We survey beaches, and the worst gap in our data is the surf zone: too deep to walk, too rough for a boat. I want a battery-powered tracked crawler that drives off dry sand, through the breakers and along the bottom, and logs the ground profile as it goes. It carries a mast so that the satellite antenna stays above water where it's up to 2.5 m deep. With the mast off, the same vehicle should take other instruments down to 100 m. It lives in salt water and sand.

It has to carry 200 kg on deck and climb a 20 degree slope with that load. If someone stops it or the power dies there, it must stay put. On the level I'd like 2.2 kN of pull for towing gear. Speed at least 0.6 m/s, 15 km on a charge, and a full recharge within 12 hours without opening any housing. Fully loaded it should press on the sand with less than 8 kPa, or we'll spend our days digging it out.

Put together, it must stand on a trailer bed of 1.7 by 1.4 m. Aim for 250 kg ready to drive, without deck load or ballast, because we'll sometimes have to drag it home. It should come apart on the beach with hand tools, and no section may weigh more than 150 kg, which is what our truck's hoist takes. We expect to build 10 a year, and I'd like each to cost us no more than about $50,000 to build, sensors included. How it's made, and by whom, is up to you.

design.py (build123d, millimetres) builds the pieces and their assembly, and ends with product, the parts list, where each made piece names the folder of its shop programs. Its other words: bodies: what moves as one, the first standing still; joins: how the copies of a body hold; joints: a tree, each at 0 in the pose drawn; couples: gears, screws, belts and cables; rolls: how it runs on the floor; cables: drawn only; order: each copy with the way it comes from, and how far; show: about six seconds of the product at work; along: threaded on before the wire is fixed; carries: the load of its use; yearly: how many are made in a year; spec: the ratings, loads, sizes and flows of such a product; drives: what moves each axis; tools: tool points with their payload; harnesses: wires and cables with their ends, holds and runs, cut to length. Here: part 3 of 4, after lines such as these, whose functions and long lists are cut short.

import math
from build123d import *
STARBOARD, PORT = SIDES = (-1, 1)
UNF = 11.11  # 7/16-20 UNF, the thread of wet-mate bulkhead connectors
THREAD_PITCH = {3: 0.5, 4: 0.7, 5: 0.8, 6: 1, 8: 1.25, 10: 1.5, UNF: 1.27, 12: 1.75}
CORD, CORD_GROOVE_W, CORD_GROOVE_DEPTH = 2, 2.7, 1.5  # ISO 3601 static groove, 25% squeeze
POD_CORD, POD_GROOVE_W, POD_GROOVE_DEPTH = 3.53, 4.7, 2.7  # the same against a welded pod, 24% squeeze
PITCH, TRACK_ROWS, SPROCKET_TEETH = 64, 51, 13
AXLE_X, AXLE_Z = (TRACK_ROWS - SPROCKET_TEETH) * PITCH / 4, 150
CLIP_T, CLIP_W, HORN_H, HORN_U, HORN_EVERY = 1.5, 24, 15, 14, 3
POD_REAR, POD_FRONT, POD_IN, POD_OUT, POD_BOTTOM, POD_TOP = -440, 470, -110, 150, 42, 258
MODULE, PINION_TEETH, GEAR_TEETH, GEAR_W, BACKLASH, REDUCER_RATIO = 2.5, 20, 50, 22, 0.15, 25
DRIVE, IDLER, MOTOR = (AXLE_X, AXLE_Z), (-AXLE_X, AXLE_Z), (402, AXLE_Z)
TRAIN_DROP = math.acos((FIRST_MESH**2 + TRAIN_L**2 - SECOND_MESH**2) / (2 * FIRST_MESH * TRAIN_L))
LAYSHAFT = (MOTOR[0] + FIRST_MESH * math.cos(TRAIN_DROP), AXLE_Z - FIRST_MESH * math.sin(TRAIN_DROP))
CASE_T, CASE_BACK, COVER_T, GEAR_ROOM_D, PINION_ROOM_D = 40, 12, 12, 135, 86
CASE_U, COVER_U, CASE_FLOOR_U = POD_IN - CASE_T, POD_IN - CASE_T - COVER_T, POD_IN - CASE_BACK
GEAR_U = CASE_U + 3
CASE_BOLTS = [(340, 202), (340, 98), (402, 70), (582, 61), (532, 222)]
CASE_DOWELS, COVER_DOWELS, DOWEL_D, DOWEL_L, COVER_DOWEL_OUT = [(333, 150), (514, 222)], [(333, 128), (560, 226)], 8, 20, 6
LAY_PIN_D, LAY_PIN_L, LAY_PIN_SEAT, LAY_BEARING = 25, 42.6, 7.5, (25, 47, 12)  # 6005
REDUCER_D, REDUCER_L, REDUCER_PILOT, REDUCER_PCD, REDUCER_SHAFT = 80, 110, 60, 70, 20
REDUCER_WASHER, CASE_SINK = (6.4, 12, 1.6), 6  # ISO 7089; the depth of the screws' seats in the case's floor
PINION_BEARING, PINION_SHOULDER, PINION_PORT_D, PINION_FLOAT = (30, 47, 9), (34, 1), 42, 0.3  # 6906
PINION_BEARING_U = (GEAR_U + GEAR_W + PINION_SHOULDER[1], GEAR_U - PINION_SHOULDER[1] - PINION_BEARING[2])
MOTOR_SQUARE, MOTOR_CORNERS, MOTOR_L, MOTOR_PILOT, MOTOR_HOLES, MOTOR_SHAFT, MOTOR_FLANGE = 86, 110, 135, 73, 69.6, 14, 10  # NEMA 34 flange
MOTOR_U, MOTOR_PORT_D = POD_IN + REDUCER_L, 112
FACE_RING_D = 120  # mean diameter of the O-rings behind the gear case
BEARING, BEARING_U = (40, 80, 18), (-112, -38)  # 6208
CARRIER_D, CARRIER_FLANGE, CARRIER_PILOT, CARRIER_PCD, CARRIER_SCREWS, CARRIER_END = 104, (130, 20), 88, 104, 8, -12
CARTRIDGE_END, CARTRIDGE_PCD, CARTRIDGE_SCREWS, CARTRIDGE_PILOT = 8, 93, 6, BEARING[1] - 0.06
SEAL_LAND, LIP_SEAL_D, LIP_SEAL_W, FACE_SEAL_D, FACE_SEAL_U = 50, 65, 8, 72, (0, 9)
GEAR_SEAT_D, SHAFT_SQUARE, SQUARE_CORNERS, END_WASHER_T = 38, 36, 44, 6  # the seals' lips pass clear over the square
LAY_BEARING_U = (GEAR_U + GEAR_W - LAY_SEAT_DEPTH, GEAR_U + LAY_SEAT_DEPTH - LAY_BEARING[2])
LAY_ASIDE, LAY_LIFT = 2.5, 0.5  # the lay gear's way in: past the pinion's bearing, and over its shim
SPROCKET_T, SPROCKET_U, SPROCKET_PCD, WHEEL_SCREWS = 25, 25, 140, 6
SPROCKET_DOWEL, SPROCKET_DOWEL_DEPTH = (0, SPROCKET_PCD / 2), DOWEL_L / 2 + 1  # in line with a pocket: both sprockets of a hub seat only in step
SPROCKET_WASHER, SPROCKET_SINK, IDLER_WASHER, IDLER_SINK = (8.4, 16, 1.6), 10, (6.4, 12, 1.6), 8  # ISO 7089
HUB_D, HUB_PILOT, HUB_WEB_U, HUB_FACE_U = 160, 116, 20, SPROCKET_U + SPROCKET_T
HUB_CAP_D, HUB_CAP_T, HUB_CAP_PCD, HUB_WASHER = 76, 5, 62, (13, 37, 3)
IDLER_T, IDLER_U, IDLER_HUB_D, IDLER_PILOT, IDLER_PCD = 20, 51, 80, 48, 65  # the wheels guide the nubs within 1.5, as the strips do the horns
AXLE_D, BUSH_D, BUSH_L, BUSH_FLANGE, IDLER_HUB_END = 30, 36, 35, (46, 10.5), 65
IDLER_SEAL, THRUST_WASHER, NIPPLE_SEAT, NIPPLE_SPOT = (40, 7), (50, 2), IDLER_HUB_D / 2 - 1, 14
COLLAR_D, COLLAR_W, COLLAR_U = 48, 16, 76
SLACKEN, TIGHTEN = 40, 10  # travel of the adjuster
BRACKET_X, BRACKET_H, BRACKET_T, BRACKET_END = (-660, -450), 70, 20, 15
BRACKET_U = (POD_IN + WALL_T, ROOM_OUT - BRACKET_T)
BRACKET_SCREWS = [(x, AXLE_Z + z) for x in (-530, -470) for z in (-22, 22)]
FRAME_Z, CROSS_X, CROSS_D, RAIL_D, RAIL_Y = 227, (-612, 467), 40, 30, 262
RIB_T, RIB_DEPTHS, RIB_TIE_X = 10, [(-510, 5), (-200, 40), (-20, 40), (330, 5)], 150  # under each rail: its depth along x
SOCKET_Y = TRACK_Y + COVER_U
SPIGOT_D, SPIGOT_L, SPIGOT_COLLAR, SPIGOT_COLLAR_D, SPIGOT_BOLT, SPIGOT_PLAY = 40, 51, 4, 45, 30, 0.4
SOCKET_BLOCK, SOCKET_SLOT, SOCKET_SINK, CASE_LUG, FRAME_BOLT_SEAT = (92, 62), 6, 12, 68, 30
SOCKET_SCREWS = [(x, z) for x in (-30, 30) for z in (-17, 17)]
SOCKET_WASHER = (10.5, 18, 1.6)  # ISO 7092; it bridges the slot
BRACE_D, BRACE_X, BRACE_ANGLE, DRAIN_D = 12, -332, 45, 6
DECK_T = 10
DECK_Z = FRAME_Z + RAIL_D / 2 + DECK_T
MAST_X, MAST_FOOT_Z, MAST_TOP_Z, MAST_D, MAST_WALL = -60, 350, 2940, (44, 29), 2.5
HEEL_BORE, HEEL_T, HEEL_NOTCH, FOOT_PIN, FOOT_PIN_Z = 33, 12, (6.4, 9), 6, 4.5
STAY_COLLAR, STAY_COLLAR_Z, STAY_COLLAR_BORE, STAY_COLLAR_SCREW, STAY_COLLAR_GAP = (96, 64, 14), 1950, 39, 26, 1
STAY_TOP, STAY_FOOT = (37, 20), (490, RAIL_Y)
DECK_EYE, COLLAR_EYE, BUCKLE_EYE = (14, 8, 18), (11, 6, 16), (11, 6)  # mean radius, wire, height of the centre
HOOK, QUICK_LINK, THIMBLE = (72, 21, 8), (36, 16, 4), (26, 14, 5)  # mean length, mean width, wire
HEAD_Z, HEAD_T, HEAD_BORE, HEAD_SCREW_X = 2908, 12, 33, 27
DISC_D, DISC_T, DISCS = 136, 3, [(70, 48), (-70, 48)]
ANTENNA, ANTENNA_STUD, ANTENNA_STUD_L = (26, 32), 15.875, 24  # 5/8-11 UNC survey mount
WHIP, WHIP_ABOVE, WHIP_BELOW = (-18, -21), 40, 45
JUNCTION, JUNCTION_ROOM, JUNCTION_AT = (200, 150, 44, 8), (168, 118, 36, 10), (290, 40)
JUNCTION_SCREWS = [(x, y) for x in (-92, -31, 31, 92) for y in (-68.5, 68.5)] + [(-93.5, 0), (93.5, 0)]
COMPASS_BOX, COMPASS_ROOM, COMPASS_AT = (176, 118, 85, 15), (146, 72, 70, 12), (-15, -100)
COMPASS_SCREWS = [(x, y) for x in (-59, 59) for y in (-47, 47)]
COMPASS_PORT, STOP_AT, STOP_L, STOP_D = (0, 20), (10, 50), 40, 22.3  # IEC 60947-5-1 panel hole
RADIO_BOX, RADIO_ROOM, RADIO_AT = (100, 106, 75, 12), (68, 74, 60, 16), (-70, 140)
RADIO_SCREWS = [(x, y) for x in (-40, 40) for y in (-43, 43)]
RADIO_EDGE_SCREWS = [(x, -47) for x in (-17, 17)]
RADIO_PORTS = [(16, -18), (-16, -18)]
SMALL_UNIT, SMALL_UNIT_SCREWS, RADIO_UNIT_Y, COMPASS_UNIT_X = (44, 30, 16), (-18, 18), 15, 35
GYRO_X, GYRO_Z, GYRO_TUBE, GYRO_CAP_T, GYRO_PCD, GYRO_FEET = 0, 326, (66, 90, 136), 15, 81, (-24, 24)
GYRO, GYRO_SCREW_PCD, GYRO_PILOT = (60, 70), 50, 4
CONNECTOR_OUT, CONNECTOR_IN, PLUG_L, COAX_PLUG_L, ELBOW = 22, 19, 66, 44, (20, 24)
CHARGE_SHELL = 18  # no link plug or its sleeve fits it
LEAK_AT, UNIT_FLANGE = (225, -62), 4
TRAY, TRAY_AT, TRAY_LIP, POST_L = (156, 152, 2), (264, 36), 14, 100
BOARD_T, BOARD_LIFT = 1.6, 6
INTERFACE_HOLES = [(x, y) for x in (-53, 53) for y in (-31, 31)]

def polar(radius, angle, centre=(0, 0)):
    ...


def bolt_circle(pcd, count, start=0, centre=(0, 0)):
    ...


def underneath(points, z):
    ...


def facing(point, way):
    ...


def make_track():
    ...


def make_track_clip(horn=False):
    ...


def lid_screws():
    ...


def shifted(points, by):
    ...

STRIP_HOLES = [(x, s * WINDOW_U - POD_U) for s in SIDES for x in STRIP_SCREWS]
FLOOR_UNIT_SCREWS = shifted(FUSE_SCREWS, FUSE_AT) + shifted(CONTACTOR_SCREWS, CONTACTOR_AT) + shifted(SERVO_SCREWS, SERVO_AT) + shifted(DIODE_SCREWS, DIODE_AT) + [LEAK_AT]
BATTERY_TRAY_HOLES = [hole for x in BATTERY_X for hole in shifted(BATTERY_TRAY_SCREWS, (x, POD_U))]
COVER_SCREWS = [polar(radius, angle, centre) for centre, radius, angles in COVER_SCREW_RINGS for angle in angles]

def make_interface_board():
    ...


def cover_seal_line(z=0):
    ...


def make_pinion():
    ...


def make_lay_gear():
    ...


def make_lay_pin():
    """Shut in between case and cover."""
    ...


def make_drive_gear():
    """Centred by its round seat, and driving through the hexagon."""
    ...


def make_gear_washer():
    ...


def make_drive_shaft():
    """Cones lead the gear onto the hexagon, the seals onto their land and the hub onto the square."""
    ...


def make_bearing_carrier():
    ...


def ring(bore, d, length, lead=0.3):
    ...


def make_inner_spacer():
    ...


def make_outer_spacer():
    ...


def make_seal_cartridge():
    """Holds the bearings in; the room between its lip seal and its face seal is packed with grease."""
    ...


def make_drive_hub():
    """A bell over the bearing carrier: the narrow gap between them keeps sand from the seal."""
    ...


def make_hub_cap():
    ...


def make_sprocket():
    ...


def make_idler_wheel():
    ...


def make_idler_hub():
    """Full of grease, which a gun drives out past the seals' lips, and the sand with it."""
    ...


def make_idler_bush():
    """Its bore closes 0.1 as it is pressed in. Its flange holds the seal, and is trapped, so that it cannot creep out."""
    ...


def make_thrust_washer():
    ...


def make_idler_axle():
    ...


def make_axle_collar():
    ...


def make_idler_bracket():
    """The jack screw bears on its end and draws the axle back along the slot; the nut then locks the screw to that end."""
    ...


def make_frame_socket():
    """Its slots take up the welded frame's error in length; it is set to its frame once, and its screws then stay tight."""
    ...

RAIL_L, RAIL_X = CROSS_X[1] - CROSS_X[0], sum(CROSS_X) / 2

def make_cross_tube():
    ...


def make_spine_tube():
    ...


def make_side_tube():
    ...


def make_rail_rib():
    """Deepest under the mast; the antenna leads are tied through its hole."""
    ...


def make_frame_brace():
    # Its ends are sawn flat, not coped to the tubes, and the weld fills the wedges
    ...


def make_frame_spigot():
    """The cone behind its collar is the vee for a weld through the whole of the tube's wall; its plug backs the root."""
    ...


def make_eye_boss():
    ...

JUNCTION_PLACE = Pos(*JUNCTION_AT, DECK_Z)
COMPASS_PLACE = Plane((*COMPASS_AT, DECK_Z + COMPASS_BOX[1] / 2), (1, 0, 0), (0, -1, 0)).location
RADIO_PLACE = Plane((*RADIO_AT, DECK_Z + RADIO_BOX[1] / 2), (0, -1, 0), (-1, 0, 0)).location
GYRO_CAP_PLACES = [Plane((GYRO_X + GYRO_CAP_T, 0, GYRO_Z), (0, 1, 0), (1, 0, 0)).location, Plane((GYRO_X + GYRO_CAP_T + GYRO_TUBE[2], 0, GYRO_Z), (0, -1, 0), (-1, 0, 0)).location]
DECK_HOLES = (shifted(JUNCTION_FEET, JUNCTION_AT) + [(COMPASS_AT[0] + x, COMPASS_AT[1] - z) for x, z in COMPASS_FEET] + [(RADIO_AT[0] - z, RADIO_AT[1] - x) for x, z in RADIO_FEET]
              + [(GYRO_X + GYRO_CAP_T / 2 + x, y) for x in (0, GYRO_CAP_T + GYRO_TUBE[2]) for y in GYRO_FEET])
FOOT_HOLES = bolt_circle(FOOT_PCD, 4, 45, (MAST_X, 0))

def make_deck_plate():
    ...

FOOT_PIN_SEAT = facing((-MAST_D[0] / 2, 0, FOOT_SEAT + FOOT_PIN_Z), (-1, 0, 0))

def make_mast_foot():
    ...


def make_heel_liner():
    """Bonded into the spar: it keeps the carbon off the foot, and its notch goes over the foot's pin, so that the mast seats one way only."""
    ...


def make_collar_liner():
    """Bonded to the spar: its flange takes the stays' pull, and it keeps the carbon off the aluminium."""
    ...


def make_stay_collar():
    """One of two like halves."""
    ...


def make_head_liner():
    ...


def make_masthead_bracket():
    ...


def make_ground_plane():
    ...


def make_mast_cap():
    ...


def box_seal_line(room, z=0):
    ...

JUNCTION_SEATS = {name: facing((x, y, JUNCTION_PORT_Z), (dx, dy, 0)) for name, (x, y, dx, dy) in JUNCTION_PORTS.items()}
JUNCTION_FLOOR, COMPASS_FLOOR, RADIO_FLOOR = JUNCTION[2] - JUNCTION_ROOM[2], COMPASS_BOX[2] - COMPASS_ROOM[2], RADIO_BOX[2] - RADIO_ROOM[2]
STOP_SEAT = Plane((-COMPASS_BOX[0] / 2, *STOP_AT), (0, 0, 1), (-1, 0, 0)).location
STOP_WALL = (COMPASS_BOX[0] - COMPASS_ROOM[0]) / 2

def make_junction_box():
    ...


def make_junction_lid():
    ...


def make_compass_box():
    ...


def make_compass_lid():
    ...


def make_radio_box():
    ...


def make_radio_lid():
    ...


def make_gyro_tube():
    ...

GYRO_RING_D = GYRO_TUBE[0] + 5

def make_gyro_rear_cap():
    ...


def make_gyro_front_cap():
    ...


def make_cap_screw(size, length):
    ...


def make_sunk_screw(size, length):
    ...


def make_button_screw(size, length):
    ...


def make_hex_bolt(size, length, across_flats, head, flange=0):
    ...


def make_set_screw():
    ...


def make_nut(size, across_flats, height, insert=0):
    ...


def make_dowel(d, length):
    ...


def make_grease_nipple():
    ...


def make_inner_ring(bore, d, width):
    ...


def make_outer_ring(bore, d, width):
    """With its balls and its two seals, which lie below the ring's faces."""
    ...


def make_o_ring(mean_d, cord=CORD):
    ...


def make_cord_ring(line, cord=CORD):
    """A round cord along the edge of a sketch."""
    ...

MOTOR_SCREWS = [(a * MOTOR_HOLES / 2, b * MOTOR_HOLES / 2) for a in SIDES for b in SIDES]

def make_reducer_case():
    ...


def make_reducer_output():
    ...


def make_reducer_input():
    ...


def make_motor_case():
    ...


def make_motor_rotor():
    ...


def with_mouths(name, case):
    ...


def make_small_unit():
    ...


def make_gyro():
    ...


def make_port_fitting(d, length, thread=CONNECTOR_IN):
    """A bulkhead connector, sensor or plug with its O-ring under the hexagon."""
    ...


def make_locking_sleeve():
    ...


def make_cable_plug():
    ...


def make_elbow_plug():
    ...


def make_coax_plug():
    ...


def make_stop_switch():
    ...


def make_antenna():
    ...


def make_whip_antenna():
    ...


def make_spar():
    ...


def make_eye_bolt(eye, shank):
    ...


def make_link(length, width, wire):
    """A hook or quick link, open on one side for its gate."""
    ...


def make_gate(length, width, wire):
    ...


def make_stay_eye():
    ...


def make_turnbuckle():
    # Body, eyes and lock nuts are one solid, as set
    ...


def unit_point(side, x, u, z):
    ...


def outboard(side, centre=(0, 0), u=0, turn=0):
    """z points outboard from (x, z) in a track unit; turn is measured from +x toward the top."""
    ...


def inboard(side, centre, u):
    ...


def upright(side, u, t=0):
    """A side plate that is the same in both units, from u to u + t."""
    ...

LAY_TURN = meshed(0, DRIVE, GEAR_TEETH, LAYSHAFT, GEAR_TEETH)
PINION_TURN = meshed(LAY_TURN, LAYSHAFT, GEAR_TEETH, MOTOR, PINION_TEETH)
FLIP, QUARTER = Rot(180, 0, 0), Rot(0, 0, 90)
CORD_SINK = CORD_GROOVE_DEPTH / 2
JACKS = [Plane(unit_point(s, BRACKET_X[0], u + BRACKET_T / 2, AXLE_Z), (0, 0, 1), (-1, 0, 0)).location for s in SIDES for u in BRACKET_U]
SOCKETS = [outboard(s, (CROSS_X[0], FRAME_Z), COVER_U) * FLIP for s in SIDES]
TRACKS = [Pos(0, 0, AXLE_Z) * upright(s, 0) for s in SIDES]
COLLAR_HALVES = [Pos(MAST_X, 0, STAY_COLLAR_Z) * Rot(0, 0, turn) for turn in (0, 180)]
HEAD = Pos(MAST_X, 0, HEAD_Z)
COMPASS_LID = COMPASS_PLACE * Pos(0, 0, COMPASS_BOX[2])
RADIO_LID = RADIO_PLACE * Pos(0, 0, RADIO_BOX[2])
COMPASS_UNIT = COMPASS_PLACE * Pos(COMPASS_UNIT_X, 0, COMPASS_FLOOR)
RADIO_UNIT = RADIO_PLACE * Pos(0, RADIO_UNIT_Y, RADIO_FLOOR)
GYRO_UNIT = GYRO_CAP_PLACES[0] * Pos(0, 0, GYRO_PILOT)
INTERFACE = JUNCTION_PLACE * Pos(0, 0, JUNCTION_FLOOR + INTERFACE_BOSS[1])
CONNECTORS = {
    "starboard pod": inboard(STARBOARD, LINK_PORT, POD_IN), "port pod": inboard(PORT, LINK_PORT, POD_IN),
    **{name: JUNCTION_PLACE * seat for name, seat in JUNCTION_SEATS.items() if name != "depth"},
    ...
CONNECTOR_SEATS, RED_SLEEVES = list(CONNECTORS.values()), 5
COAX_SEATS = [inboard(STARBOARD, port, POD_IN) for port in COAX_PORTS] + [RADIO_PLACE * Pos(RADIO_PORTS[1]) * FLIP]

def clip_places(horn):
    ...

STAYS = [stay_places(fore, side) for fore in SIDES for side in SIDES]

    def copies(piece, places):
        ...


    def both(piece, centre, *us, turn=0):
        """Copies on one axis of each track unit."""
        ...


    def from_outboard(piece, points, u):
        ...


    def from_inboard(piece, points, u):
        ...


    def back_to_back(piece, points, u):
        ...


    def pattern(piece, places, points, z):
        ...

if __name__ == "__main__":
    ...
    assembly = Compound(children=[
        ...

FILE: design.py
        *copies(make_cord_ring(cover_seal_line()), [upright(s, CASE_U + CORD_SINK) for s in SIDES]),  # Cover O-ring
        *from_inboard(make_cap_screw(5, 25), COVER_SCREWS, COVER_U),  # Cover screw
        *from_inboard(make_cap_screw(8, 55), CASE_BOLTS, CASE_U),  # Case bolt
        *from_outboard(make_dowel(DOWEL_D, DOWEL_L), CASE_DOWELS, POD_IN - DOWEL_L / 2),  # Case dowel
        *from_outboard(make_dowel(DOWEL_D, DOWEL_L), COVER_DOWELS, CASE_U - COVER_DOWEL_OUT),  # Cover dowel
        *from_outboard(make_o_ring(FACE_RING_D, POD_CORD), [MOTOR, DRIVE], POD_IN - POD_GROOVE_DEPTH / 2),  # Case O-ring
        *both(make_reducer_case(), MOTOR),  # Reducer case
        *both(make_reducer_output(), MOTOR, turn=PINION_TURN),  # Reducer output
        *both(make_reducer_input(), MOTOR),  # Reducer input
        *from_inboard(ring(*REDUCER_WASHER, 0), bolt_circle(REDUCER_PCD, 4, 45, MOTOR), CASE_FLOOR_U + CASE_SINK),  # Reducer washer
        *from_inboard(make_cap_screw(6, 16), bolt_circle(REDUCER_PCD, 4, 45, MOTOR), CASE_FLOOR_U + CASE_SINK - REDUCER_WASHER[2]),  # Reducer screw
        *both(make_motor_case(), MOTOR),  # Motor case
        *both(make_motor_rotor(), MOTOR),  # Motor rotor
        *from_outboard(make_cap_screw(5, 20), shifted(MOTOR_SCREWS, MOTOR), MOTOR_U + MOTOR_FLANGE),  # Motor screw
        *both(make_pinion(), MOTOR, turn=PINION_TURN),  # Pinion
        *both(make_inner_ring(*PINION_BEARING), MOTOR, *PINION_BEARING_U),  # Pinion bearing inner
        *both(make_outer_ring(*PINION_BEARING), MOTOR, *PINION_BEARING_U),  # Pinion bearing outer
        *both(make_lay_gear(), LAYSHAFT, turn=LAY_TURN),  # Lay gear
        *from_inboard(make_lay_pin(), [LAYSHAFT], CASE_FLOOR_U + LAY_PIN_SEAT),  # Lay pin
        *both(ring(LAY_PIN_D, 35, 1, 0), LAYSHAFT, CASE_FLOOR_U - 1, CASE_U),  # Lay shim
        *both(make_inner_ring(*LAY_BEARING), LAYSHAFT, *LAY_BEARING_U),  # Lay bearing inner
        *both(make_outer_ring(*LAY_BEARING), LAYSHAFT, *LAY_BEARING_U),  # Lay bearing outer
        *both(make_drive_gear(), DRIVE),  # Drive gear
        *from_inboard(make_gear_washer(), [DRIVE], GEAR_U),  # Gear washer
        *from_inboard(make_sunk_screw(8, 20), [DRIVE], GEAR_U - END_WASHER_T),  # Gear screw

        *both(make_drive_shaft(), DRIVE),  # Drive shaft
        *both(make_bearing_carrier(), DRIVE),  # Bearing carrier
        *from_inboard(make_cap_screw(6, 16), bolt_circle(CARRIER_PCD, CARRIER_SCREWS, 0, DRIVE), CASE_FLOOR_U + CASE_SINK),  # Carrier screw
        *both(make_inner_ring(*BEARING), DRIVE, *BEARING_U),  # Drive bearing inner
        *both(make_outer_ring(*BEARING), DRIVE, *BEARING_U),  # Drive bearing outer
        *both(make_inner_spacer(), DRIVE, BEARING_U[0] + BEARING[2]),  # Inner spacer
        *both(make_outer_spacer(), DRIVE, BEARING_U[0] + BEARING[2]),  # Outer spacer
        *both(make_seal_cartridge(), DRIVE),  # Seal cartridge
        *both(make_o_ring(BEARING[1] - CORD_GROOVE_DEPTH), DRIVE, (BEARING_U[1] + BEARING[2] + CARRIER_END) / 2),  # Cartridge O-ring
        *from_outboard(make_cap_screw(4, 25), bolt_circle(CARTRIDGE_PCD, CARTRIDGE_SCREWS, 0, DRIVE), CARTRIDGE_END - 4.5),  # Cartridge screw
        *both(ring(SEAL_LAND, LIP_SEAL_D, LIP_SEAL_W), DRIVE, CARRIER_END),  # Lip seal
        *both(ring(SEAL_LAND + 2, FACE_SEAL_D, FACE_SEAL_U[1] - FACE_SEAL_U[0]), DRIVE, FACE_SEAL_U[0]),  # Face seal seat
        *both(ring(SEAL_LAND, FACE_SEAL_D - 4, HUB_WEB_U - FACE_SEAL_U[1]), DRIVE, FACE_SEAL_U[1]),  # Face seal ring
        *copies(make_drive_hub(), [outboard(s, DRIVE, turn=90 + 90 * s) for s in SIDES]),  # Drive hub
        *back_to_back(make_dowel(DOWEL_D, DOWEL_L), shifted([SPROCKET_DOWEL], DRIVE), SPROCKET_U - DOWEL_L / 2),  # Sprocket dowel
        *copies(make_sprocket(), [place * Rot(0, 0, 90 + 90 * s) for s in SIDES for place in (inboard(s, DRIVE, -SPROCKET_U), outboard(s, DRIVE, SPROCKET_U))]),  # Sprocket
        *back_to_back(ring(*SPROCKET_WASHER, 0), bolt_circle(SPROCKET_PCD, WHEEL_SCREWS, 0, DRIVE), HUB_FACE_U - SPROCKET_SINK),  # Sprocket washer
        *back_to_back(make_cap_screw(8, 30), bolt_circle(SPROCKET_PCD, WHEEL_SCREWS, 0, DRIVE), HUB_FACE_U - SPROCKET_SINK + SPROCKET_WASHER[2]),  # Sprocket screw
        *both(make_hub_cap(), DRIVE, HUB_FACE_U),  # Hub cap
        *from_outboard(make_cap_screw(4, 12), bolt_circle(HUB_CAP_PCD, WHEEL_SCREWS, 0, DRIVE), HUB_FACE_U + HUB_CAP_T),  # Hub cap screw
        *both(ring(*HUB_WASHER, 0), DRIVE, HUB_FACE_U + HUB_CAP_T),  # Hub washer
        *both(make_hex_bolt(12, 30, 16, 11, 26), DRIVE, HUB_FACE_U + HUB_CAP_T + HUB_WASHER[2]),  # Hub bolt
        *both(make_idler_bracket(), (0, AXLE_Z), *BRACKET_U),  # Idler bracket
        *copies(make_button_screw(8, 30), [place(s, p, u) for s in SIDES for place, u in ((inboard, POD_IN), (outboard, POD_OUT)) for p in BRACKET_SCREWS]),  # Bracket screw
        *both(make_idler_axle(), IDLER),  # Idler axle
        *both(make_axle_collar(), IDLER, COLLAR_U),  # Axle collar
        *copies(make_set_screw(), [facing(unit_point(s, -AXLE_X - (AXLE_D - 0.1) / 2 - 10, COLLAR_U + COLLAR_W / 2, AXLE_Z), (-1, 0, 0)) for s in SIDES]),  # Collar set screw
        *copies(make_hex_bolt(10, 100, 16, 6.4), JACKS),  # Jack screw
        *copies(make_nut(10, 16, 8.4, 3), [jack * Pos(0, 0, -BRACKET_END) * FLIP for jack in JACKS]),  # Jack nut
        *both(make_idler_hub(), IDLER),  # Idler hub
        *copies(make_grease_nipple(), [outboard(s, IDLER) * facing((0, NIPPLE_SEAT, 0), (0, 1, 0)) for s in SIDES]),  # Grease nipple
        *back_to_back(make_idler_bush(), [IDLER], IDLER_HUB_END),  # Idler bush
        *back_to_back(ring(AXLE_D - 0.1, *IDLER_SEAL), [IDLER], IDLER_HUB_END + BUSH_FLANGE[1] - IDLER_SEAL[1] - 0.5),  # Idler seal
        *both(make_thrust_washer(), IDLER, BRACKET_U[0] + BRACKET_T),  # Thrust washer
        *back_to_back(make_idler_wheel(), [IDLER], IDLER_U),  # Idler wheel
        *back_to_back(ring(*IDLER_WASHER, 0), bolt_circle(IDLER_PCD, WHEEL_SCREWS, 0, IDLER), IDLER_U + IDLER_T - IDLER_SINK),  # Idler washer
        *back_to_back(make_cap_screw(6, 25), bolt_circle(IDLER_PCD, WHEEL_SCREWS, 0, IDLER), IDLER_U + IDLER_T - IDLER_SINK + IDLER_WASHER[2]),  # Idler screw
        *copies(make_track(), TRACKS),  # Track
        *copies(make_track_clip(), clip_places(False)),  # Track clip
        *copies(make_track_clip(horn=True), clip_places(True)),  # Guide clip
        *copies(make_frame_socket(), SOCKETS),  # Frame socket
        *pattern(ring(*SOCKET_WASHER, 0), SOCKETS, SOCKET_SCREWS, -SOCKET_SINK),  # Socket washer
        *pattern(make_cap_screw(10, 60), SOCKETS, SOCKET_SCREWS, SOCKET_WASHER[2] - SOCKET_SINK),  # Socket screw
        *copies(make_cross_tube(), [Pos(x, 0, FRAME_Z) * QUARTER for x in CROSS_X]),  # Cross tube
        *copies(make_side_tube(), [Pos(RAIL_X, s * RAIL_Y, FRAME_Z) for s in SIDES]),  # Side tube
        Pos(RAIL_X, 0, FRAME_Z) * make_spine_tube(),  # Spine tube-1
        *copies(make_rail_rib(), [Pos(0, y + RIB_T / 2, FRAME_Z - RAIL_D / 2) * Rot(90, 0, 0) for y in (-RAIL_Y, RAIL_Y, 0)]),  # Rail rib
        *copies(make_frame_brace(), [Pos(BRACE_X + fore * RAIL_Y / 2, s * RAIL_Y / 2, FRAME_Z) * Rot(90 - 90 * s * fore, 0, 0) * Rot(0, 0, BRACE_ANGLE) for s in SIDES for fore in SIDES]),  # Frame brace
        *from_outboard(make_frame_spigot(), [(x, FRAME_Z) for x in CROSS_X], COVER_U),  # Frame spigot
        *copies(make_cap_screw(8, 65), [facing((x - fore * FRAME_BOLT_SEAT, s * (SOCKET_Y + SPIGOT_BOLT), FRAME_Z), (-fore, 0, 0)) for fore, x in zip(SIDES, CROSS_X) for s in SIDES]),  # Frame bolt
        *copies(make_eye_boss(), [Pos(MAST_X + fore * STAY_FOOT[0], s * RAIL_Y, FRAME_Z) for fore in SIDES for s in SIDES]),  # Eye boss
        Pos(0, 0, DECK_Z - DECK_T) * make_deck_plate(),  # Deck plate-1
        *copies(make_cap_screw(5, 20), underneath(DECK_HOLES, DECK_Z - DECK_T)),  # Deck screw
        JUNCTION_PLACE * make_junction_box(),  # Junction box-1
        JUNCTION_PLACE * Pos(0, 0, JUNCTION[2]) * make_junction_lid(),  # Junction lid-1
        JUNCTION_PLACE * Pos(0, 0, JUNCTION[2] - CORD_SINK) * make_cord_ring(box_seal_line(JUNCTION_ROOM)),  # Junction O-ring-1
        *pattern(make_sunk_screw(4, 16), [JUNCTION_PLACE], JUNCTION_SCREWS, JUNCTION[2] + JUNCTION[3]),  # Junction screw
        INTERFACE * make_interface_board(),  # Interface board-1
        *pattern(make_cap_screw(3, 6), [INTERFACE], INTERFACE_HOLES, BOARD_T),  # Interface screw
        JUNCTION_PLACE * JUNCTION_SEATS["depth"] * make_port_fitting(17, 20),  # Pressure sensor-1
        COMPASS_PLACE * make_compass_box(),  # Compass box-1
        COMPASS_LID * make_compass_lid(),  # Compass lid-1
        COMPASS_LID * Pos(0, 0, -CORD_SINK) * make_cord_ring(box_seal_line(COMPASS_ROOM)),  # Compass O-ring-1
        *pattern(make_cap_screw(5, 20), [COMPASS_LID], COMPASS_SCREWS, 9),  # Compass screw
        COMPASS_UNIT * with_mouths("Heading unit", make_small_unit()),  # Heading unit-1
        COMPASS_PLACE * STOP_SEAT * make_stop_switch(),  # Stop switch-1
        COMPASS_PLACE * STOP_SEAT * Pos(0, 0, -STOP_WALL) * FLIP * ring(22, 28, 5),  # Stop switch nut-1
        RADIO_PLACE * make_radio_box(),  # Radio box-1
        RADIO_LID * make_radio_lid(),  # Radio lid-1
        RADIO_LID * Pos(0, 0, -CORD_SINK) * make_cord_ring(box_seal_line(RADIO_ROOM)),  # Radio O-ring-1
        *pattern(make_cap_screw(5, 20), [RADIO_LID], RADIO_SCREWS, 9),  # Radio screw
        *pattern(make_cap_screw(3, 16), [RADIO_LID], RADIO_EDGE_SCREWS, 9),  # Radio edge screw
        RADIO_UNIT * with_mouths("Shore radio", make_small_unit()),  # Shore radio-1
        *pattern(make_cap_screw(3, 10), [COMPASS_UNIT, RADIO_UNIT], [(x, 0) for x in SMALL_UNIT_SCREWS], UNIT_FLANGE),  # Unit screw
        GYRO_CAP_PLACES[0] * make_gyro_tube(),  # Gyro tube-1
        GYRO_CAP_PLACES[0] * make_gyro_rear_cap(),  # Gyro rear cap-1
        GYRO_CAP_PLACES[1] * make_gyro_front_cap(),  # Gyro front cap-1
        *pattern(make_o_ring(GYRO_RING_D), GYRO_CAP_PLACES, [(0, 0)], -CORD_SINK),  # Gyro O-ring
        *pattern(make_cap_screw(4, 25), [cap * FLIP for cap in GYRO_CAP_PLACES], bolt_circle(GYRO_PCD, 4, 45), GYRO_CAP_T),  # Gyro cap screw
        GYRO_UNIT * with_mouths("Gyro", make_gyro()),  # Gyro-1
        *pattern(make_cap_screw(3, 10), [GYRO_UNIT], bolt_circle(GYRO_SCREW_PCD, 3, 90), UNIT_FLANGE),  # Gyro screw
        *copies(make_port_fitting(15.5, CONNECTOR_OUT), CONNECTOR_SEATS),  # Bulkhead connector
        *copies(make_cable_plug(), CONNECTOR_SEATS[:-1]),  # Cable plug
        *copies(make_locking_sleeve(), CONNECTOR_SEATS[:RED_SLEEVES]),  # Red sleeve
        *copies(make_locking_sleeve(), CONNECTOR_SEATS[RED_SLEEVES:-1]),  # Black sleeve
        CONNECTORS["compass box"] * make_elbow_plug(),  # Elbow plug-1
        *copies(make_port_fitting(12, CONNECTOR_OUT), COAX_SEATS),  # Coax connector
        *copies(make_coax_plug(), COAX_SEATS),  # Coax plug
        *copies(make_nut(UNF, 16, 4), [COMPASS_LID * Pos(COMPASS_PORT) * FLIP] + [RADIO_PLACE * Pos(*port, RADIO_FLOOR) for port in RADIO_PORTS]),  # Connector nut
        Pos(MAST_X, 0, DECK_Z) * make_mast_foot(),  # Mast foot-1
        *copies(make_cap_screw(8, 25), underneath(FOOT_HOLES, DECK_Z - DECK_T)),  # Foot screw
        Pos(MAST_X, 0, DECK_Z) * FOOT_PIN_SEAT * FLIP * make_dowel(FOOT_PIN, DOWEL_L),  # Foot pin-1
        Pos(MAST_X, 0, MAST_FOOT_Z) * make_heel_liner(),  # Heel liner-1
        Pos(MAST_X, 0, MAST_FOOT_Z) * make_spar(),  # Spar-1
        Pos(MAST_X, 0, MAST_TOP_Z) * make_mast_cap(),  # Mast cap-1
        COLLAR_HALVES[0] * make_collar_liner(),  # Collar liner-1
        *copies(make_stay_collar(), COLLAR_HALVES),  # Stay collar
        *copies(make_cap_screw(5, 30), [half * facing((STAY_COLLAR_SCREW, STAY_COLLAR[1] / 2 - 12, STAY_COLLAR[2] / 2), (0, 1, 0)) for half in COLLAR_HALVES]),  # Collar screw
        *copies(make_eye_bolt(COLLAR_EYE, 24), [stay["collar eye"] for stay in STAYS]),  # Collar eye bolt
        *copies(make_nut(6, 10, 5.2, 1.8), [stay["collar eye"] * FLIP * Pos(0, 0, STAY_COLLAR[2]) for stay in STAYS]),  # Eye nut
        *copies(make_link(*QUICK_LINK), [stay["link"] for stay in STAYS]),  # Quick link
        *copies(make_gate(*QUICK_LINK), [stay["link"] for stay in STAYS]),  # Quick link nut
        *copies(make_stay_eye(), [stay[end] for end in ("upper eye", "lower eye") for stay in STAYS]),  # Stay eye
        *copies(make_turnbuckle(), [stay["buckle"] for stay in STAYS]),  # Turnbuckle
        *copies(make_link(*HOOK), [stay["hook"] for stay in STAYS]),  # Snap hook
        *copies(make_gate(*HOOK), [stay["hook"] for stay in STAYS]),  # Snap hook gate
        *copies(make_eye_bolt(DECK_EYE, 13), [stay["deck eye"] for stay in STAYS]),  # Deck eye bolt
        HEAD * make_head_liner(),  # Head liner-1
        HEAD * make_masthead_bracket(),  # Masthead bracket-1
        HEAD * facing((HEAD_SCREW_X, -12, HEAD_T / 2), (0, -1, 0)) * make_cap_screw(5, 25),  # Masthead screw-1
        *pattern(make_ground_plane(), [HEAD], DISCS, -DISC_T),  # Ground plane
        HEAD * Pos(*DISCS[0], HEAD_T) * make_antenna(),  # Satellite antenna-1
        HEAD * Pos(*DISCS[1], HEAD_T) * make_antenna(),  # Shore antenna-1
        *pattern(make_nut(ANTENNA_STUD, 22, 6), [HEAD], DISCS, -DISC_T - 6),  # Antenna nut
        HEAD * Pos(*WHIP, HEAD_T) * make_whip_antenna(),  # Correction antenna-1
    ])


# The product

ALLOY, SHEET, STAINLESS, GEAR_STEEL, ACETAL = "aluminium 6061-T6", "aluminium 5052-H32", "stainless steel 316", "case-hardening steel 16MnCr5", "acetal (POM)"
BLACK, GREY = "black anodised", "#8f96a3 plastic"
MADE = [
    (ALLOY, BLACK, ["Starboard floor", "Port floor", "Starboard inner wall", "Port inner wall", "Outer wall", "End wall", "Bulkhead", "Pod rim", "Pod lid",
                    "Starboard gear case", "Port gear case", "Starboard gear cover", "Port gear cover", "Bearing carrier", "Seal cartridge", "Drive hub", "Hub cap",
                    "Idler bracket", "Idler hub", "Frame socket", "Junction box", "Gyro tube", "Gyro rear cap", "Gyro front cap"]),
    (ALLOY, "aluminium", ["Cross tube", "Side tube", "Spine tube", "Rail rib", "Frame brace", "Frame spigot", "Eye boss", "Deck plate", "Junction lid", "Mast foot", "Stay collar", "Masthead bracket"]),
    (SHEET, "aluminium", ["Tray", "Battery tray", "Ground plane"]),
    (STAINLESS, "stainless steel", ["Drive shaft", "Axle collar", "Thrust washer", "Battery strap"]),
    (GEAR_STEEL, "steel", ["Pinion", "Lay gear", "Drive gear"]),
    ("alloy steel 42CrMo4", "steel", ["Lay pin"]),
    ("steel C45", "blackened steel", ["Gear washer", "Inner spacer", "Outer spacer"]),
    (ACETAL, "black plastic", ["Sprocket", "Idler bush"]),
    (ACETAL, GREY, ["Compass box", "Compass lid", "Radio box", "Radio lid"]),
    ("HDPE", "black plastic", ["Idler wheel", "Wear strip"]),
    ("phenolic laminate", "black plastic", ["Heel liner", "Collar liner", "Head liner", "Mast cap"]),
    ("foam", "black rubber", ["Battery pad"]),
    ("FR4", "green", ["Pod board", "Interface board"]),
]
# These screws are A4 stainless. Those in metal go in with medium threadlocker, which also keeps sea water out of the threads.
# Those of anodes, lids, gear cases, covers and frame take conductive zinc paste instead: their bare threads and seats bond each piece to an anode.
SCREWS = {
    "Lid screw": "ISO10642 M6x25", "Strip screw": "ISO4762 M5x16", "Anode screw": "ISO4762 M5x16", "Strap screw": "ISO4762 M5x12", "Floor screw": "ISO4762 M4x12",
    "Tray screw": "ISO4762 M4x12", "Pod board screw": "ISO4762 M3x6", "Stack screw": "ISO4762 M3x45", "Motor screw": "ISO4762 M5x20",
    "Gear screw": "ISO10642 M8x20", "Carrier screw": "ISO4762 M6x16", "Cartridge screw": "ISO4762 M4x25", "Hub cap screw": "ISO4762 M4x12",
    "Collar set screw": "ISO4026 M8x10", "Idler screw": "ISO4762 M6x25", "Socket screw": "ISO4762 M10x60", "Frame bolt": "ISO4762 M8x65", "Deck screw": "ISO4762 M5x20",
    "Junction screw": "ISO10642 M4x16", "Interface screw": "ISO4762 M3x6", "Compass screw": "ISO4762 M5x20", "Radio screw": "ISO4762 M5x20", "Unit screw": "ISO4762 M3x10",
    "Gyro cap screw": "ISO4762 M4x25", "Gyro screw": "ISO4762 M3x10", "Foot screw": "ISO4762 M8x25", "Collar screw": "ISO4762 M5x30", "Masthead screw": "ISO4762 M5x25",
    "Battery tray screw": "ISO7380 M4x8", "Eye nut": "ISO7040 M6", "Case dowel": "ISO2338 8x20", "Cover dowel": "ISO2338 8x20", "Strip washer": "ISO7089 M5", "Standoff": "STANDOFF M3x8",
    "Lid dowel": "ISO2338 5x20", "Foot pin": "ISO2338 6x20", "Radio edge screw": "ISO4762 M3x16", "Sprocket dowel": "ISO2338 8x20",
}
BLACK_SCREWS = {"Cover screw": "ISO4762 M5x25", "Case bolt": "ISO4762 M8x55", "Sprocket screw": "ISO4762 M8x30", "Bracket screw": "ISO7380 M8x30", "Jack screw": "ISO4017 M10x100", "Jack nut": "ISO7040 M10",
                "Sprocket washer": "ISO7089 M8", "Idler washer": "ISO7089 M6"}


def thread(male, d, start, end, at=(0, 0), pitch=None):
    return {"male": male, "d": d, "pitch": pitch or THREAD_PITCH[d], "from": [*at, start], "to": [*at, end]}


def bought(name, material, finish, grams, *threads):
    return {"bought": name, "material": material, "finish": finish, "grams": grams, **({"threads": list(threads)} if threads else {})}


def fitting(name, grams, *threads):
    return bought(name, STAINLESS, "stainless steel", grams, *threads)


def o_ring(size, grams):
    return bought(f"O-ring {size}, NBR 70", "rubber NBR", "black rubber", grams)


TRACK_NAME = "snowmobile track belt 128 inch, 2.52 inch pitch, 310 wide, corded rubber with rods and steel clips"
REDUCER_NAME = "planetary reducer size 80, two stages, 25:1, 110 N m rated, 176 N m peak, splined shaft ISO 14 6 x 16 x 20"
MOTOR_NAME = "brushless servo motor 86, 48 V 25 A, 3.2 N m, 3400 rpm, with encoder and spring-applied brake 4 N m, 48 V 10 W"
BATTERY_NAME = "LiFePO4 battery 51.2 V 40 Ah, 2 kWh, with management and protection board, thermistor, 25 A terminal fuse, plug and lifting loops"
PINION_BEARING_NAME = "ball bearing 6906-2RS, 30 x 47 x 9"
FACE_SEAL_NAME = "mechanical face seal 50 x 72 x 20, lapped rings on nitrile, 12 bar"
PLUG_NAME = "wet-mate plug, micro circular, 8 contacts, with locking sleeve"
STOP_NAME = "subsea rotary stop switch 22 mm, off-stop-run, two poles, 20 bar, 24 V 3 A, with O-ring and nut"
PORT_THREAD, SLEEVE_THREAD = thread(True, UNF, 0, -CONNECTOR_IN), thread(False, 15.5, 10, CONNECTOR_OUT, pitch=1.5)
JACK_THREADS = [{"male": False, "d": 10, "pitch": THREAD_PITCH[10], "from": [-AXLE_D / 2, 0, u + BRACKET_T / 2], "to": [AXLE_D / 2, 0, u + BRACKET_T / 2]} for u in BRACKET_U]
ANTENNA_THREAD = thread(True, ANTENNA_STUD, 0, -ANTENNA_STUD_L, pitch=2.309)
BOUGHT = {
    "Track": bought(TRACK_NAME, "rubber NR", "black rubber", 10000),
    # The clips come crimped round the track's cross rods; they are drawn as closed rings
    "Track clip": bought(TRACK_NAME, STAINLESS, "steel", 18),
    "Guide clip": bought(TRACK_NAME, STAINLESS, "steel", 22),
    "Reducer case": bought(REDUCER_NAME, "steel", "blackened steel", 1800, *[thread(False, 6, POD_IN, POD_IN + 12, p) for p in bolt_circle(REDUCER_PCD, 4, 45)], *[thread(False, 5, MOTOR_U, MOTOR_U - 12, p) for p in MOTOR_SCREWS]),
    "Reducer output": bought(REDUCER_NAME, "steel", "steel", 750),
    "Reducer input": bought(REDUCER_NAME, "steel", "steel", 250),
    # The reducer's flange holds by friction: it goes on degreased, and its screws, which stay dry, take threadlocker and 17 N m
    "Reducer screw": {"bought": "ISO4762 M6x16 12.9", "material": "steel", "finish": "blackened steel"},
    "Reducer washer": bought("hardened washer 6.4 x 12 x 1.6, 300 HV", "steel", "blackened steel", 1),
    "Motor case": bought(MOTOR_NAME, "aluminium", "black paint", 2900),
    "Motor rotor": bought(MOTOR_NAME, "steel", "steel", 950),
    "Pinion bearing inner": bought(PINION_BEARING_NAME, "bearing steel 100Cr6", "steel", 18),
    "Pinion bearing outer": bought(PINION_BEARING_NAME, "bearing steel 100Cr6", "steel", 32),
    "Lay shim": bought("shim ring DIN 988 25 x 35 x 1", "steel", "steel", 4),
    "Lay bearing inner": {"bought": "BEARING 6005"},
    "Lay bearing outer": {"bought": "BEARING 6005"},
    "Drive bearing inner": bought("ball bearing 6208-2RS, 40 x 80 x 18", "bearing steel 100Cr6", "steel", 120),
    "Drive bearing outer": bought("ball bearing 6208-2RS, 40 x 80 x 18", "bearing steel 100Cr6", "steel", 250),
    "Lip seal": bought("rotary shaft seal 50 x 65 x 8, pressure type, 10 bar, NBR", "rubber NBR", "black rubber", 20),
    "Idler seal": bought("rotary shaft seal 30 x 40 x 7, NBR, stainless spring, lip outward", "rubber NBR", "black rubber", 6),
    "Grease nipple": fitting("grease nipple M6, DIN 71412 A, straight, A4", 3, thread(True, 6, 0, -5.5)),
    "Face seal seat": fitting(FACE_SEAL_NAME, 90),
    "Face seal ring": fitting(FACE_SEAL_NAME, 90),
    "Socket washer": fitting("small washer ISO 7092 M10, A4", 2),
    "Hub washer": fitting("large washer ISO 7093 M12, A4", 22),
    "Hub bolt": bought("flange bolt DIN 6921 M12 x 30, A4, blackened", STAINLESS, "blackened steel", 50, thread(True, 12, 0, -30)),
    "Lid O-ring": o_ring("670 x 3.53", 26), "Cover O-ring": o_ring("255 x 2", 3), "Case O-ring": o_ring("117 x 3.53", 4.5), "Cartridge O-ring": o_ring("76 x 2", 1),
    "Junction O-ring": o_ring("182 x 2", 2), "Compass O-ring": o_ring("138 x 2", 2), "Radio O-ring": o_ring("88 x 2", 1), "Gyro O-ring": o_ring("69 x 2", 1),
    "Anode": bought("zinc bar anode 76 x 14 x 10", "zinc", "zinc", 68),
    "Vent plug": fitting("vacuum test plug 7/16-20 with O-ring", 28, thread(True, UNF, 0, -12)),
    "Relief valve": fitting("subsea pressure relief valve 7/16-20 with O-ring, opens at 0.35 bar", 45, PORT_THREAD),
    "Battery": bought(BATTERY_NAME, "ABS", "blue plastic", 17000),
    "Lifting loop": bought(BATTERY_NAME, "fabric", "black fabric", 22),
    "Charge diode": bought("blocking diode module SOT-227, 200 V 2 x 30 A, insulated base", "PBT-GF30", "black plastic", 30),
    "Fuse block": bought("fused distribution block 80 V: two battery sockets, drive fuse 30 A slow, charge fuse 10 A, auxiliary fuse 3 A, minus bar", "PBT-GF30", "black plastic", 260),
    "Contactor": bought("sealed contactor 80 V 50 A, coil 12 V 3 W", "PBT-GF30", "black plastic", 130),
    "Servo drive": bought("servo drive 20 to 80 V, 30 A, 50 A peak, CAN, 12 V logic supply, fused precharge, torque-off and leak inputs, contactor and brake outputs", "aluminium", "aluminium", 380),
    "Leak probe": bought("leak probe with leads", "ABS", "white plastic", 5),
    "Tray post": fitting("hexagon standoff M4 x 100, male-female", 32, thread(True, 4, 0, -8), thread(False, 4, POST_L, POST_L - 12)),
    "Satellite receiver": bought("RTK satellite receiver 12 V 2 W", "aluminium", "aluminium", 160),
    "Correction radio": bought("VHF correction radio receiver 12 V 1 W", "aluminium", "dark grey paint", 150),
    "Computer": bought("fanless embedded computer 12 V 8 W", "aluminium", "dark grey paint", 350),
    "Heading unit": bought("magnetic heading reference unit 12 V 0.5 W", "aluminium", "orange paint", 35),
    "Shore radio": bought("radio modem 900 MHz, 12 V 3 W", "aluminium", "aluminium", 45),
    "Gyro": bought("fibre optic gyro unit, three axes, 12 V 5 W", "aluminium", "aluminium", 400),
    "Pressure sensor": fitting("pressure sensor 0 to 16 bar, 3.3 V, 7/16-20 with O-ring", 55, PORT_THREAD),
    "Stop switch": bought(STOP_NAME, "PA6", "black plastic", 70, thread(True, 22, 0, -26, pitch=1)),
    "Stop switch nut": bought(STOP_NAME, "PA6", "black plastic", 2, thread(False, 22, 0, 5, pitch=1)),
    "Bulkhead connector": bought("wet-mate bulkhead connector, micro circular, 8 contacts, 300 V 5 A, 7/16-20 with O-ring and leads", STAINLESS, "blackened steel", 45, PORT_THREAD, thread(True, 15.5, 10, CONNECTOR_OUT, pitch=1.5)),
    "Charge connector": bought("wet-mate bulkhead power connector, 4 contacts, 300 V 10 A, 7/16-20 with O-ring and leads", STAINLESS, "blackened steel", 50, PORT_THREAD, thread(True, CHARGE_SHELL, 10, CONNECTOR_OUT, pitch=1.5)),
    "Charge blank": bought("wet-mate dummy plug, 4 contacts, with locking sleeve", ACETAL, "black plastic", 18, thread(False, CHARGE_SHELL, 10, CONNECTOR_OUT, pitch=1.5)),
    "Connector nut": fitting("panel nut 7/16-20 UNF, A4", 4, thread(False, UNF, 0, 4)),  # backs the thread in a plastic wall
    "Cable plug": bought(PLUG_NAME, "rubber CR", "black rubber", 14),
    "Red sleeve": bought(PLUG_NAME, ACETAL, "#d8261e plastic", 12, SLEEVE_THREAD),
    "Black sleeve": bought(PLUG_NAME, ACETAL, "black plastic", 12, SLEEVE_THREAD),
    "Elbow plug": bought("wet-mate plug, micro circular, 8 contacts, right angle", ACETAL, "black plastic", 25, SLEEVE_THREAD),
    "Coax connector": fitting("underwater coax bulkhead connector 50 ohm, 7/16-20 with O-ring", 40, PORT_THREAD, thread(True, 12, 10, CONNECTOR_OUT, pitch=1)),
    "Coax plug": bought("underwater coax plug 50 ohm", STAINLESS, "blackened steel", 25, thread(False, 12, 10, CONNECTOR_OUT, pitch=1)),
    "Satellite antenna": bought("helical satellite antenna, 5/8-11 stud", "ASA", "black plastic", 45, ANTENNA_THREAD),
    "Shore antenna": bought("low-profile antenna 900 MHz, 5/8-11 stud", "ASA", "black plastic", 45, ANTENNA_THREAD),
    "Correction antenna": bought("helical VHF stub antenna, M10", "ASA", "white plastic", 18, thread(True, 10, 0, -HEAD_T)),
    "Antenna nut": fitting("thin nut 5/8-11 UNC, A4", 10, thread(False, ANTENNA_STUD, 0, 6, pitch=2.309)),
    "Spar": bought("carbon windsurfing spar, tapered 44 to 29, 2590 long", "carbon fibre", "black plastic", 1100),
    "Collar eye bolt": fitting("eye bolt M6 x 24, A4", 25, thread(True, 6, 0, -24)),
    "Deck eye bolt": fitting("eye bolt DIN580 M8, A4", 55, thread(True, 8, 0, -13)),
    "Quick link": fitting("quick link 4, A4", 9),
    "Snap hook": fitting("snap hook 80 x 8 with screw gate, A4", 46),
    "Quick link nut": fitting("quick link 4, A4", 3),
    "Snap hook gate": fitting("snap hook 80 x 8 with screw gate, A4", 24),
    "Stay eye": fitting("thimble and swage sleeve for 3 mm wire rope", 16),
    "Turnbuckle": fitting("turnbuckle M8, eye and eye, with lock nuts, A4", 160),
}

UP, DOWN, FORE, AFT, TO_PORT, TO_STARBOARD = [0, 0, 1], [0, 0, -1], [1, 0, 0], [-1, 0, 0], [0, 1, 0], [0, -1, 0]
HAND = {STARBOARD: "Starboard", PORT: "Port"}
GUIDE_CLIPS = 2 * TRACK_ROWS // HORN_EVERY


def numbered(name, count, first=1):
    return [f"{name}-{first + k}" for k in range(count)]


def of(side, name, count=1):
    """The copies of a piece that belong to one track unit."""
    return numbered(name, count, 1 + count * SIDES.index(side))


def one(side, name):
    return of(side, name)[0]


def clips(side):
    return of(side, "Track clip", 2 * TRACK_ROWS - GUIDE_CLIPS) + of(side, "Guide clip", GUIDE_CLIPS)

def unit_bodies(s):
    def wheel_fasteners(wheel):
        return of(s, f"{wheel} washer", 2 * WHEEL_SCREWS) + of(s, f"{wheel} screw", 2 * WHEEL_SCREWS)

    hand = HAND[s].lower()
    drive = ["Drive shaft", "Drive gear", "Gear washer", "Gear screw", "Inner spacer", "Face seal ring", "Drive hub", "Hub cap", "Hub washer", "Hub bolt"]
    return {
        f"{hand} drive wheel": [one(s, n) for n in drive] + of(s, "Drive bearing inner", 2) + of(s, "Sprocket", 2) + of(s, "Sprocket dowel", 2) + of(s, "Hub cap screw", WHEEL_SCREWS) + wheel_fasteners("Sprocket"),
        f"{hand} lay gear": of(s, "Lay gear") + of(s, "Lay bearing outer", 2),
        f"{hand} pinion": of(s, "Reducer output") + of(s, "Pinion") + of(s, "Pinion bearing inner", 2),
        f"{hand} rotor": of(s, "Motor rotor") + of(s, "Reducer input"),
        f"{hand} axle": [one(s, n) for n in ("Idler axle", "Axle collar", "Collar set screw", "Thrust washer")],
        f"{hand} idler": of(s, "Idler hub") + of(s, "Grease nipple") + of(s, "Idler bush", 2) + of(s, "Idler seal", 2) + of(s, "Idler wheel", 2) + wheel_fasteners("Idler"),
        **{f"{hand} {which} jack": [screw, nut] for which, screw, nut in zip(("inner", "outer"), of(s, "Jack screw", 2), of(s, "Jack nut", 2))},
    }


def unit_joints(s):
    hand = HAND[s].lower()

    def hinge(name, moves, centre, u, on="chassis", axis=TO_PORT, **more):
        return {"name": f"{hand} {name}", "type": "hinge", "on": on, "moves": f"{hand} {moves}", "at": unit_point(s, centre[0], u, centre[1]), "axis": axis, **more}

    gears = GEAR_U + GEAR_W / 2
    return [
        hinge("drive", "drive wheel", DRIVE, 0), hinge("lay gear", "lay gear", LAYSHAFT, gears), hinge("pinion", "pinion", MOTOR, gears), hinge("rotor", "rotor", MOTOR, MOTOR_U),
        {"name": f"{hand} adjuster", "type": "slide", "on": "chassis", "moves": f"{hand} axle", "at": unit_point(s, -AXLE_X, 0, AXLE_Z), "axis": FORE, "range": [-TIGHTEN, SLACKEN]},
        hinge("idler", "idler", IDLER, 0, on=f"{hand} axle"),
        # A lock nut is eased before its screw is turned, and both screws are turned alike; here it is one body with its screw
        *[hinge(f"{which} jack", f"{which} jack", (BRACKET_X[0], AXLE_Z), u + BRACKET_T / 2, axis=FORE, holds_by=lock)
          for which, u, *lock in zip(("inner", "outer"), BRACKET_U, of(s, "Jack nut", 2), of(s, "Idler bracket", 2))],
    ]


def unit_couples(s):
    hand = HAND[s].lower()
    return [
        {"follows": f"{hand} lay gear", "drive": f"{hand} drive", "ratio": -1, "between": [one(s, "Lay gear"), one(s, "Drive gear")]},
        {"follows": f"{hand} pinion", "drive": f"{hand} lay gear", "ratio": -GEAR_TEETH / PINION_TEETH, "between": [one(s, "Pinion"), one(s, "Lay gear")]},
        {"follows": f"{hand} rotor", "drive": f"{hand} pinion", "ratio": REDUCER_RATIO, "between": [one(s, "Reducer input"), one(s, "Reducer output")], "unit": True},
        {"follows": f"{hand} idler", "drive": f"{hand} drive", "between": [of(s, "Idler wheel", 2)[0], of(s, "Sprocket", 2)[0]], "belt": one(s, "Track")},
        *[{"follows": f"{hand} adjuster", "drive": f"{hand} {which} jack", "ratio": -THREAD_PITCH[10] / 360, "between": [one(s, "Idler axle"), screw]} for which, screw in zip(("inner", "outer"), of(s, "Jack screw", 2))],
    ]


def unit_joins(s):
    floor, inner, outer, rim, shaft = f"{HAND[s]} floor-1", f"{HAND[s]} inner wall-1", one(s, "Outer wall"), one(s, "Pod rim"), one(s, "Drive shaft")
    ends, bulkheads = of(s, "End wall", 2), of(s, "Bulkhead", 2)
    seams = [(wall, plate) for wall in (inner, outer, *ends) for plate in (floor, rim)] + [(cross, wall) for cross in ends + bulkheads for wall in (inner, outer)]
    pressed = [(dowel, inner) for dowel in of(s, "Case dowel", 2)] + [(bush, one(s, "Idler hub")) for bush in of(s, "Idler bush", 2)]
    pressed += [(dowel, f"{HAND[s]} gear case-1") for dowel in of(s, "Cover dowel", 2)] + [(dowel, rim) for dowel in of(s, "Lid dowel", 2)]
    pressed += [(race, one(s, "Pinion")) for race in of(s, "Pinion bearing inner", 2)] + [(dowel, one(s, "Drive hub")) for dowel in of(s, "Sprocket dowel", 2)]
    pressed += [(race, shaft) for race in of(s, "Drive bearing inner", 2)] + [(race, one(s, "Lay gear")) for race in of(s, "Lay bearing outer", 2)]
    # The seals grip by their rubber, and the standoffs are clinched into the sheet; both are drawn at the size of their seats
    pressed += [(one(s, seal), one(s, "Seal cartridge")) for seal in ("Lip seal", "Face seal seat")] + [(one(s, "Face seal ring"), shaft)]
    pressed += [(standoff, one(s, "Tray")) for standoff in of(s, "Standoff", 8)] + list(zip(of(s, "Idler seal", 2), of(s, "Idler bush", 2)))
    return [[*pair, "weld"] for pair in seams] + [[*pair, "press"] for pair in pressed] + [[*pair, "glue"] for pair in zip(of(s, "Battery pad", 2), of(s, "Battery tray", 2))]


def centre_joins():
    """The frame is TIG welded, as the pods are; the liners and the mast cap are bonded with epoxy."""
    rails = ["Side tube-1", "Side tube-2", "Spine tube-1"]
    seams = [(rail, other) for rail in rails for other in ("Cross tube-1", "Cross tube-2", "Deck plate-1")] + list(zip(numbered("Rail rib", 3), rails))
    seams += [(brace, rail) for s in SIDES for brace in of(s, "Frame brace", 2) for rail in (one(s, "Side tube"), "Spine tube-1")]
    seams += [(f"Frame spigot-{k + 1}", f"Cross tube-{k % 2 + 1}") for k in range(4)] + [(f"Eye boss-{k + 1}", f"Side tube-{k % 2 + 1}") for k in range(4)]
    chains = [chain for k in range(1, 5) for chain in ([f"Collar eye bolt-{k}", f"Quick link-{k}", f"Stay eye-{k}"], [f"Deck eye bolt-{k}", f"Snap hook-{k}", f"Turnbuckle-{k}", f"Stay eye-{k + 4}"])]
    return [[*pair, "weld"] for pair in seams] + [[b, a, "linked"] for chain in chains for a, b in zip(chain, chain[1:])] + [
        ["Heel liner-1", "Mast foot-1", "rests"],  # the four stays draw the mast down onto its spigot
        ["Foot pin-1", "Mast foot-1", "press"], ["Spar-1", "Heel liner-1", "glue"],
        ["Mast cap-1", "Spar-1", "glue"], ["Collar liner-1", "Spar-1", "glue"], ["Head liner-1", "Spar-1", "glue"],
        ["Stay collar-1", "Collar liner-1", "clamp"], ["Stay collar-2", "Collar liner-1", "clamp"], ["Masthead bracket-1", "Head liner-1", "clamp"]]


def put(names, way=None, travel=60, **more):
    return {"put": [names] if isinstance(names, str) else names, **({"from": way, "travel": travel} if way else {}), **more}


def group(name, steps, way=None, travel=60, **more):
    """Built aside, then put in as one."""
    return [{"group": name, "steps": steps}, put(f"@{name}", way, travel, **more)]


def bolted(s, wheel, k, way):
    """The washers and screws of a unit's inner (0) or outer (1) wheel."""
    return [put(of(s, f"{wheel} {part}", 2 * WHEEL_SCREWS)[k * WHEEL_SCREWS :][:WHEEL_SCREWS], way) for part in ("washer", "screw")]


def drive_steps(s):
    hand, outer, inner = HAND[s].lower(), [0, s, 0], [0, -s, 0]
    bearings = [list(pair) for pair in zip(of(s, "Drive bearing inner", 2), of(s, "Drive bearing outer", 2))]
    lay_bearings = [list(pair) for pair in zip(of(s, "Lay bearing inner", 2), of(s, "Lay bearing outer", 2))]
    shaft = [put(of(s, "Drive shaft")), put(bearings[1], inner, 130), put(of(s, "Inner spacer"), inner, 120), put(of(s, "Outer spacer"), inner, 120), put(bearings[0], inner)]
    cartridge = [put(of(s, "Seal cartridge")), put(of(s, "Lip seal"), outer), put(of(s, "Cartridge O-ring"), inner)]
    lay = [put(of(s, "Lay gear")), put(lay_bearings[0], outer), put(lay_bearings[1], inner)]
    pinion_bearings = [list(pair) for pair in zip(of(s, "Pinion bearing inner", 2), of(s, "Pinion bearing outer", 2))]
    # Both bearings are pressed on at the bench by their inner rings, with the pinion's other end on the anvil
    pinion = [put(of(s, "Pinion")), put(pinion_bearings[0], outer), put(pinion_bearings[1], inner)]
    # The lay gear slides into mesh under the pinion's bearing, and its pin follows; grease keeps the first shim over the pin's seat
    dx, dz = polar(LAY_ASIDE, -math.degrees(TRAIN_DROP))
    lay_path = [[0, -s * LAY_LIFT, 0], [dx, 0, dz], [0, -s * CASE_T, 0]]
    sprockets, dowels = of(s, "Sprocket", 2), of(s, "Sprocket dowel", 2)
    wheel = [put(of(s, "Drive hub")), put(dowels[0], inner), put(dowels[1], outer),
             put(sprockets[0], inner), *bolted(s, "Sprocket", 0, inner), put(sprockets[1], outer), *bolted(s, "Sprocket", 1, outer),
             put(of(s, "Hub cap"), outer), put(of(s, "Hub cap screw", WHEEL_SCREWS), outer)]
    return [
        put(f"{HAND[s]} gear case-1"), put(of(s, "Case O-ring", 2), outer), put(of(s, "Bearing carrier"), outer), put(of(s, "Carrier screw", CARRIER_SCREWS), inner),
        *group(f"{hand} shaft", shaft, outer, 150), *group(f"{hand} cartridge", cartridge, outer, 90), put(of(s, "Cartridge screw", CARTRIDGE_SCREWS), outer, 80),
        put(of(s, "Face seal seat") + of(s, "Face seal ring"), outer),
        put([one(s, f"Reducer {part}") for part in ("case", "output", "input")], outer, 200), put(of(s, "Reducer washer", 4), inner), put(of(s, "Reducer screw", 4), inner),
        put(of(s, "Motor case") + of(s, "Motor rotor"), outer, 100), put(of(s, "Motor screw", 4), outer, 150),
        *group(f"{hand} pinion", pinion, inner), put(of(s, "Lay shim", 2)[0], inner), *group(f"{hand} lay gear", lay, path=lay_path),
        put(of(s, "Lay pin"), inner), put(of(s, "Lay shim", 2)[1], inner), *[put(of(s, name), inner) for name in ("Drive gear", "Gear washer", "Gear screw")],
        put(of(s, "Cover dowel", 2), inner), put(of(s, "Cover O-ring"), inner), put(f"{HAND[s]} gear cover-1", inner), put(of(s, "Cover screw", len(COVER_SCREWS)), inner),
        *group(f"{hand} wheel", wheel, outer, 200), put(of(s, "Hub washer"), outer, 90), put(of(s, "Hub bolt"), outer, 110),
    ]


def idler_steps(s):
    outer, inner = [0, s, 0], [0, -s, 0]
    steps = [put(of(s, "Idler hub")), put(of(s, "Grease nipple"), [0, 0, -s])]
    for k, way in enumerate((inner, outer)):
        steps += [put(of(s, "Idler bush", 2)[k], way), put(of(s, "Idler seal", 2)[k], way), put(of(s, "Idler wheel", 2)[k], way), *bolted(s, "Idler", k, way)]
    brackets, nuts = of(s, "Idler bracket", 2), of(s, "Jack nut", 2)
    return steps + [put(of(s, "Idler axle"), outer, 200), put(of(s, "Axle collar"), outer), put(of(s, "Collar set screw"), AFT, 130), put(of(s, "Thrust washer"), inner),
                    put(brackets[0], inner), put(brackets[1], outer), put(nuts[0], inner), put(nuts[1], outer), put(of(s, "Jack screw", 2), AFT, 200)]


def connector(name):
    return f"Bulkhead connector-{list(CONNECTORS).index(name) + 1}"


def unit_steps(s):
    hand, outer, inner = HAND[s].lower(), [0, s, 0], [0, -s, 0]
    stack = ["Satellite receiver-1", "Correction radio-1"] if s == STARBOARD else ["Computer-1"]
    tray = [put(of(s, "Tray")), put(of(s, "Standoff", 8), DOWN), put(of(s, "Pod board"), UP), put(of(s, "Pod board screw", 4), UP), *[put(unit, UP) for unit in stack], put(of(s, "Stack screw", 4), UP)]
    bracket_screws, strip_parts = of(s, "Bracket screw", 8), (("Wear strip", 2), ("Strip washer", len(STRIP_HOLES)), ("Strip screw", len(STRIP_HOLES)))
    lower_strips, upper_strips = ([put(of(s, name, 2 * count)[k * count :][:count], way) for name, count in strip_parts] for k, way in enumerate((DOWN, UP)))
    ports = [connector(f"{hand} pod"), one(s, "Charge connector"), one(s, "Vent plug"), one(s, "Relief valve")] + (numbered("Coax connector", 2) if s == STARBOARD else [])
    batteries = [put([battery, *of(s, "Lifting loop", 4)[2 * k :][:2]], UP, 230) for k, battery in enumerate(of(s, "Battery", 2))]
    return [
        put(f"{HAND[s]} floor-1"), put(f"{HAND[s]} inner wall-1", UP), put(of(s, "Bulkhead", 2), UP, 220), put(of(s, "End wall", 2), UP, 220), put(of(s, "Outer wall"), outer), put(of(s, "Pod rim"), UP),
        *lower_strips, put(of(s, "Lid dowel", 2), UP), put(ports, inner), put(of(s, "Charge blank"), inner), put(of(s, "Anode", 2), inner), put(of(s, "Anode screw", 4), inner), put(of(s, "Case dowel", 2), inner),
        *group(f"{hand} final drive", drive_steps(s)[:-4], inner, 260), put(of(s, "Case bolt", len(CASE_BOLTS)), inner, 80), *drive_steps(s)[-4:],
        put([one(s, name) for name in ("Fuse block", "Contactor", "Servo drive", "Charge diode", "Leak probe")], UP, 230), put(of(s, "Floor screw", len(FLOOR_UNIT_SCREWS)), UP, 240), put(of(s, "Tray post", 4), UP, 240),
        put(of(s, "Battery tray", 2), UP, 230), put(of(s, "Battery tray screw", len(BATTERY_TRAY_HOLES)), UP, 230), put(of(s, "Battery pad", 2), UP, 230), *batteries,
        put(of(s, "Battery strap", 2), path=[[10, 0, 0], [0, 0, 70]]), put(of(s, "Strap screw", 4), UP, 80),
        *group(f"{hand} tray", tray, UP, 150), put(of(s, "Tray screw", 4), UP, 150),
        put(of(s, "Lid O-ring"), UP), put(of(s, "Pod lid"), UP), put(of(s, "Lid screw", len(lid_screws())), UP), *upper_strips,
        put(of(s, "Frame socket"), inner, 80), put(of(s, "Socket washer", 4), inner), put(of(s, "Socket screw", 4), inner, 90),
        *group(f"{hand} idler", idler_steps(s), AFT, 230), put(bracket_screws[:4], inner, 90), put(bracket_screws[4:], outer),
        # The endless track is worked over the wheels from outboard, with the adjuster slack, and comes off the same way
        *group(f"{hand} track", [put(of(s, "Track") + clips(s))], in_place="wound"),
    ]
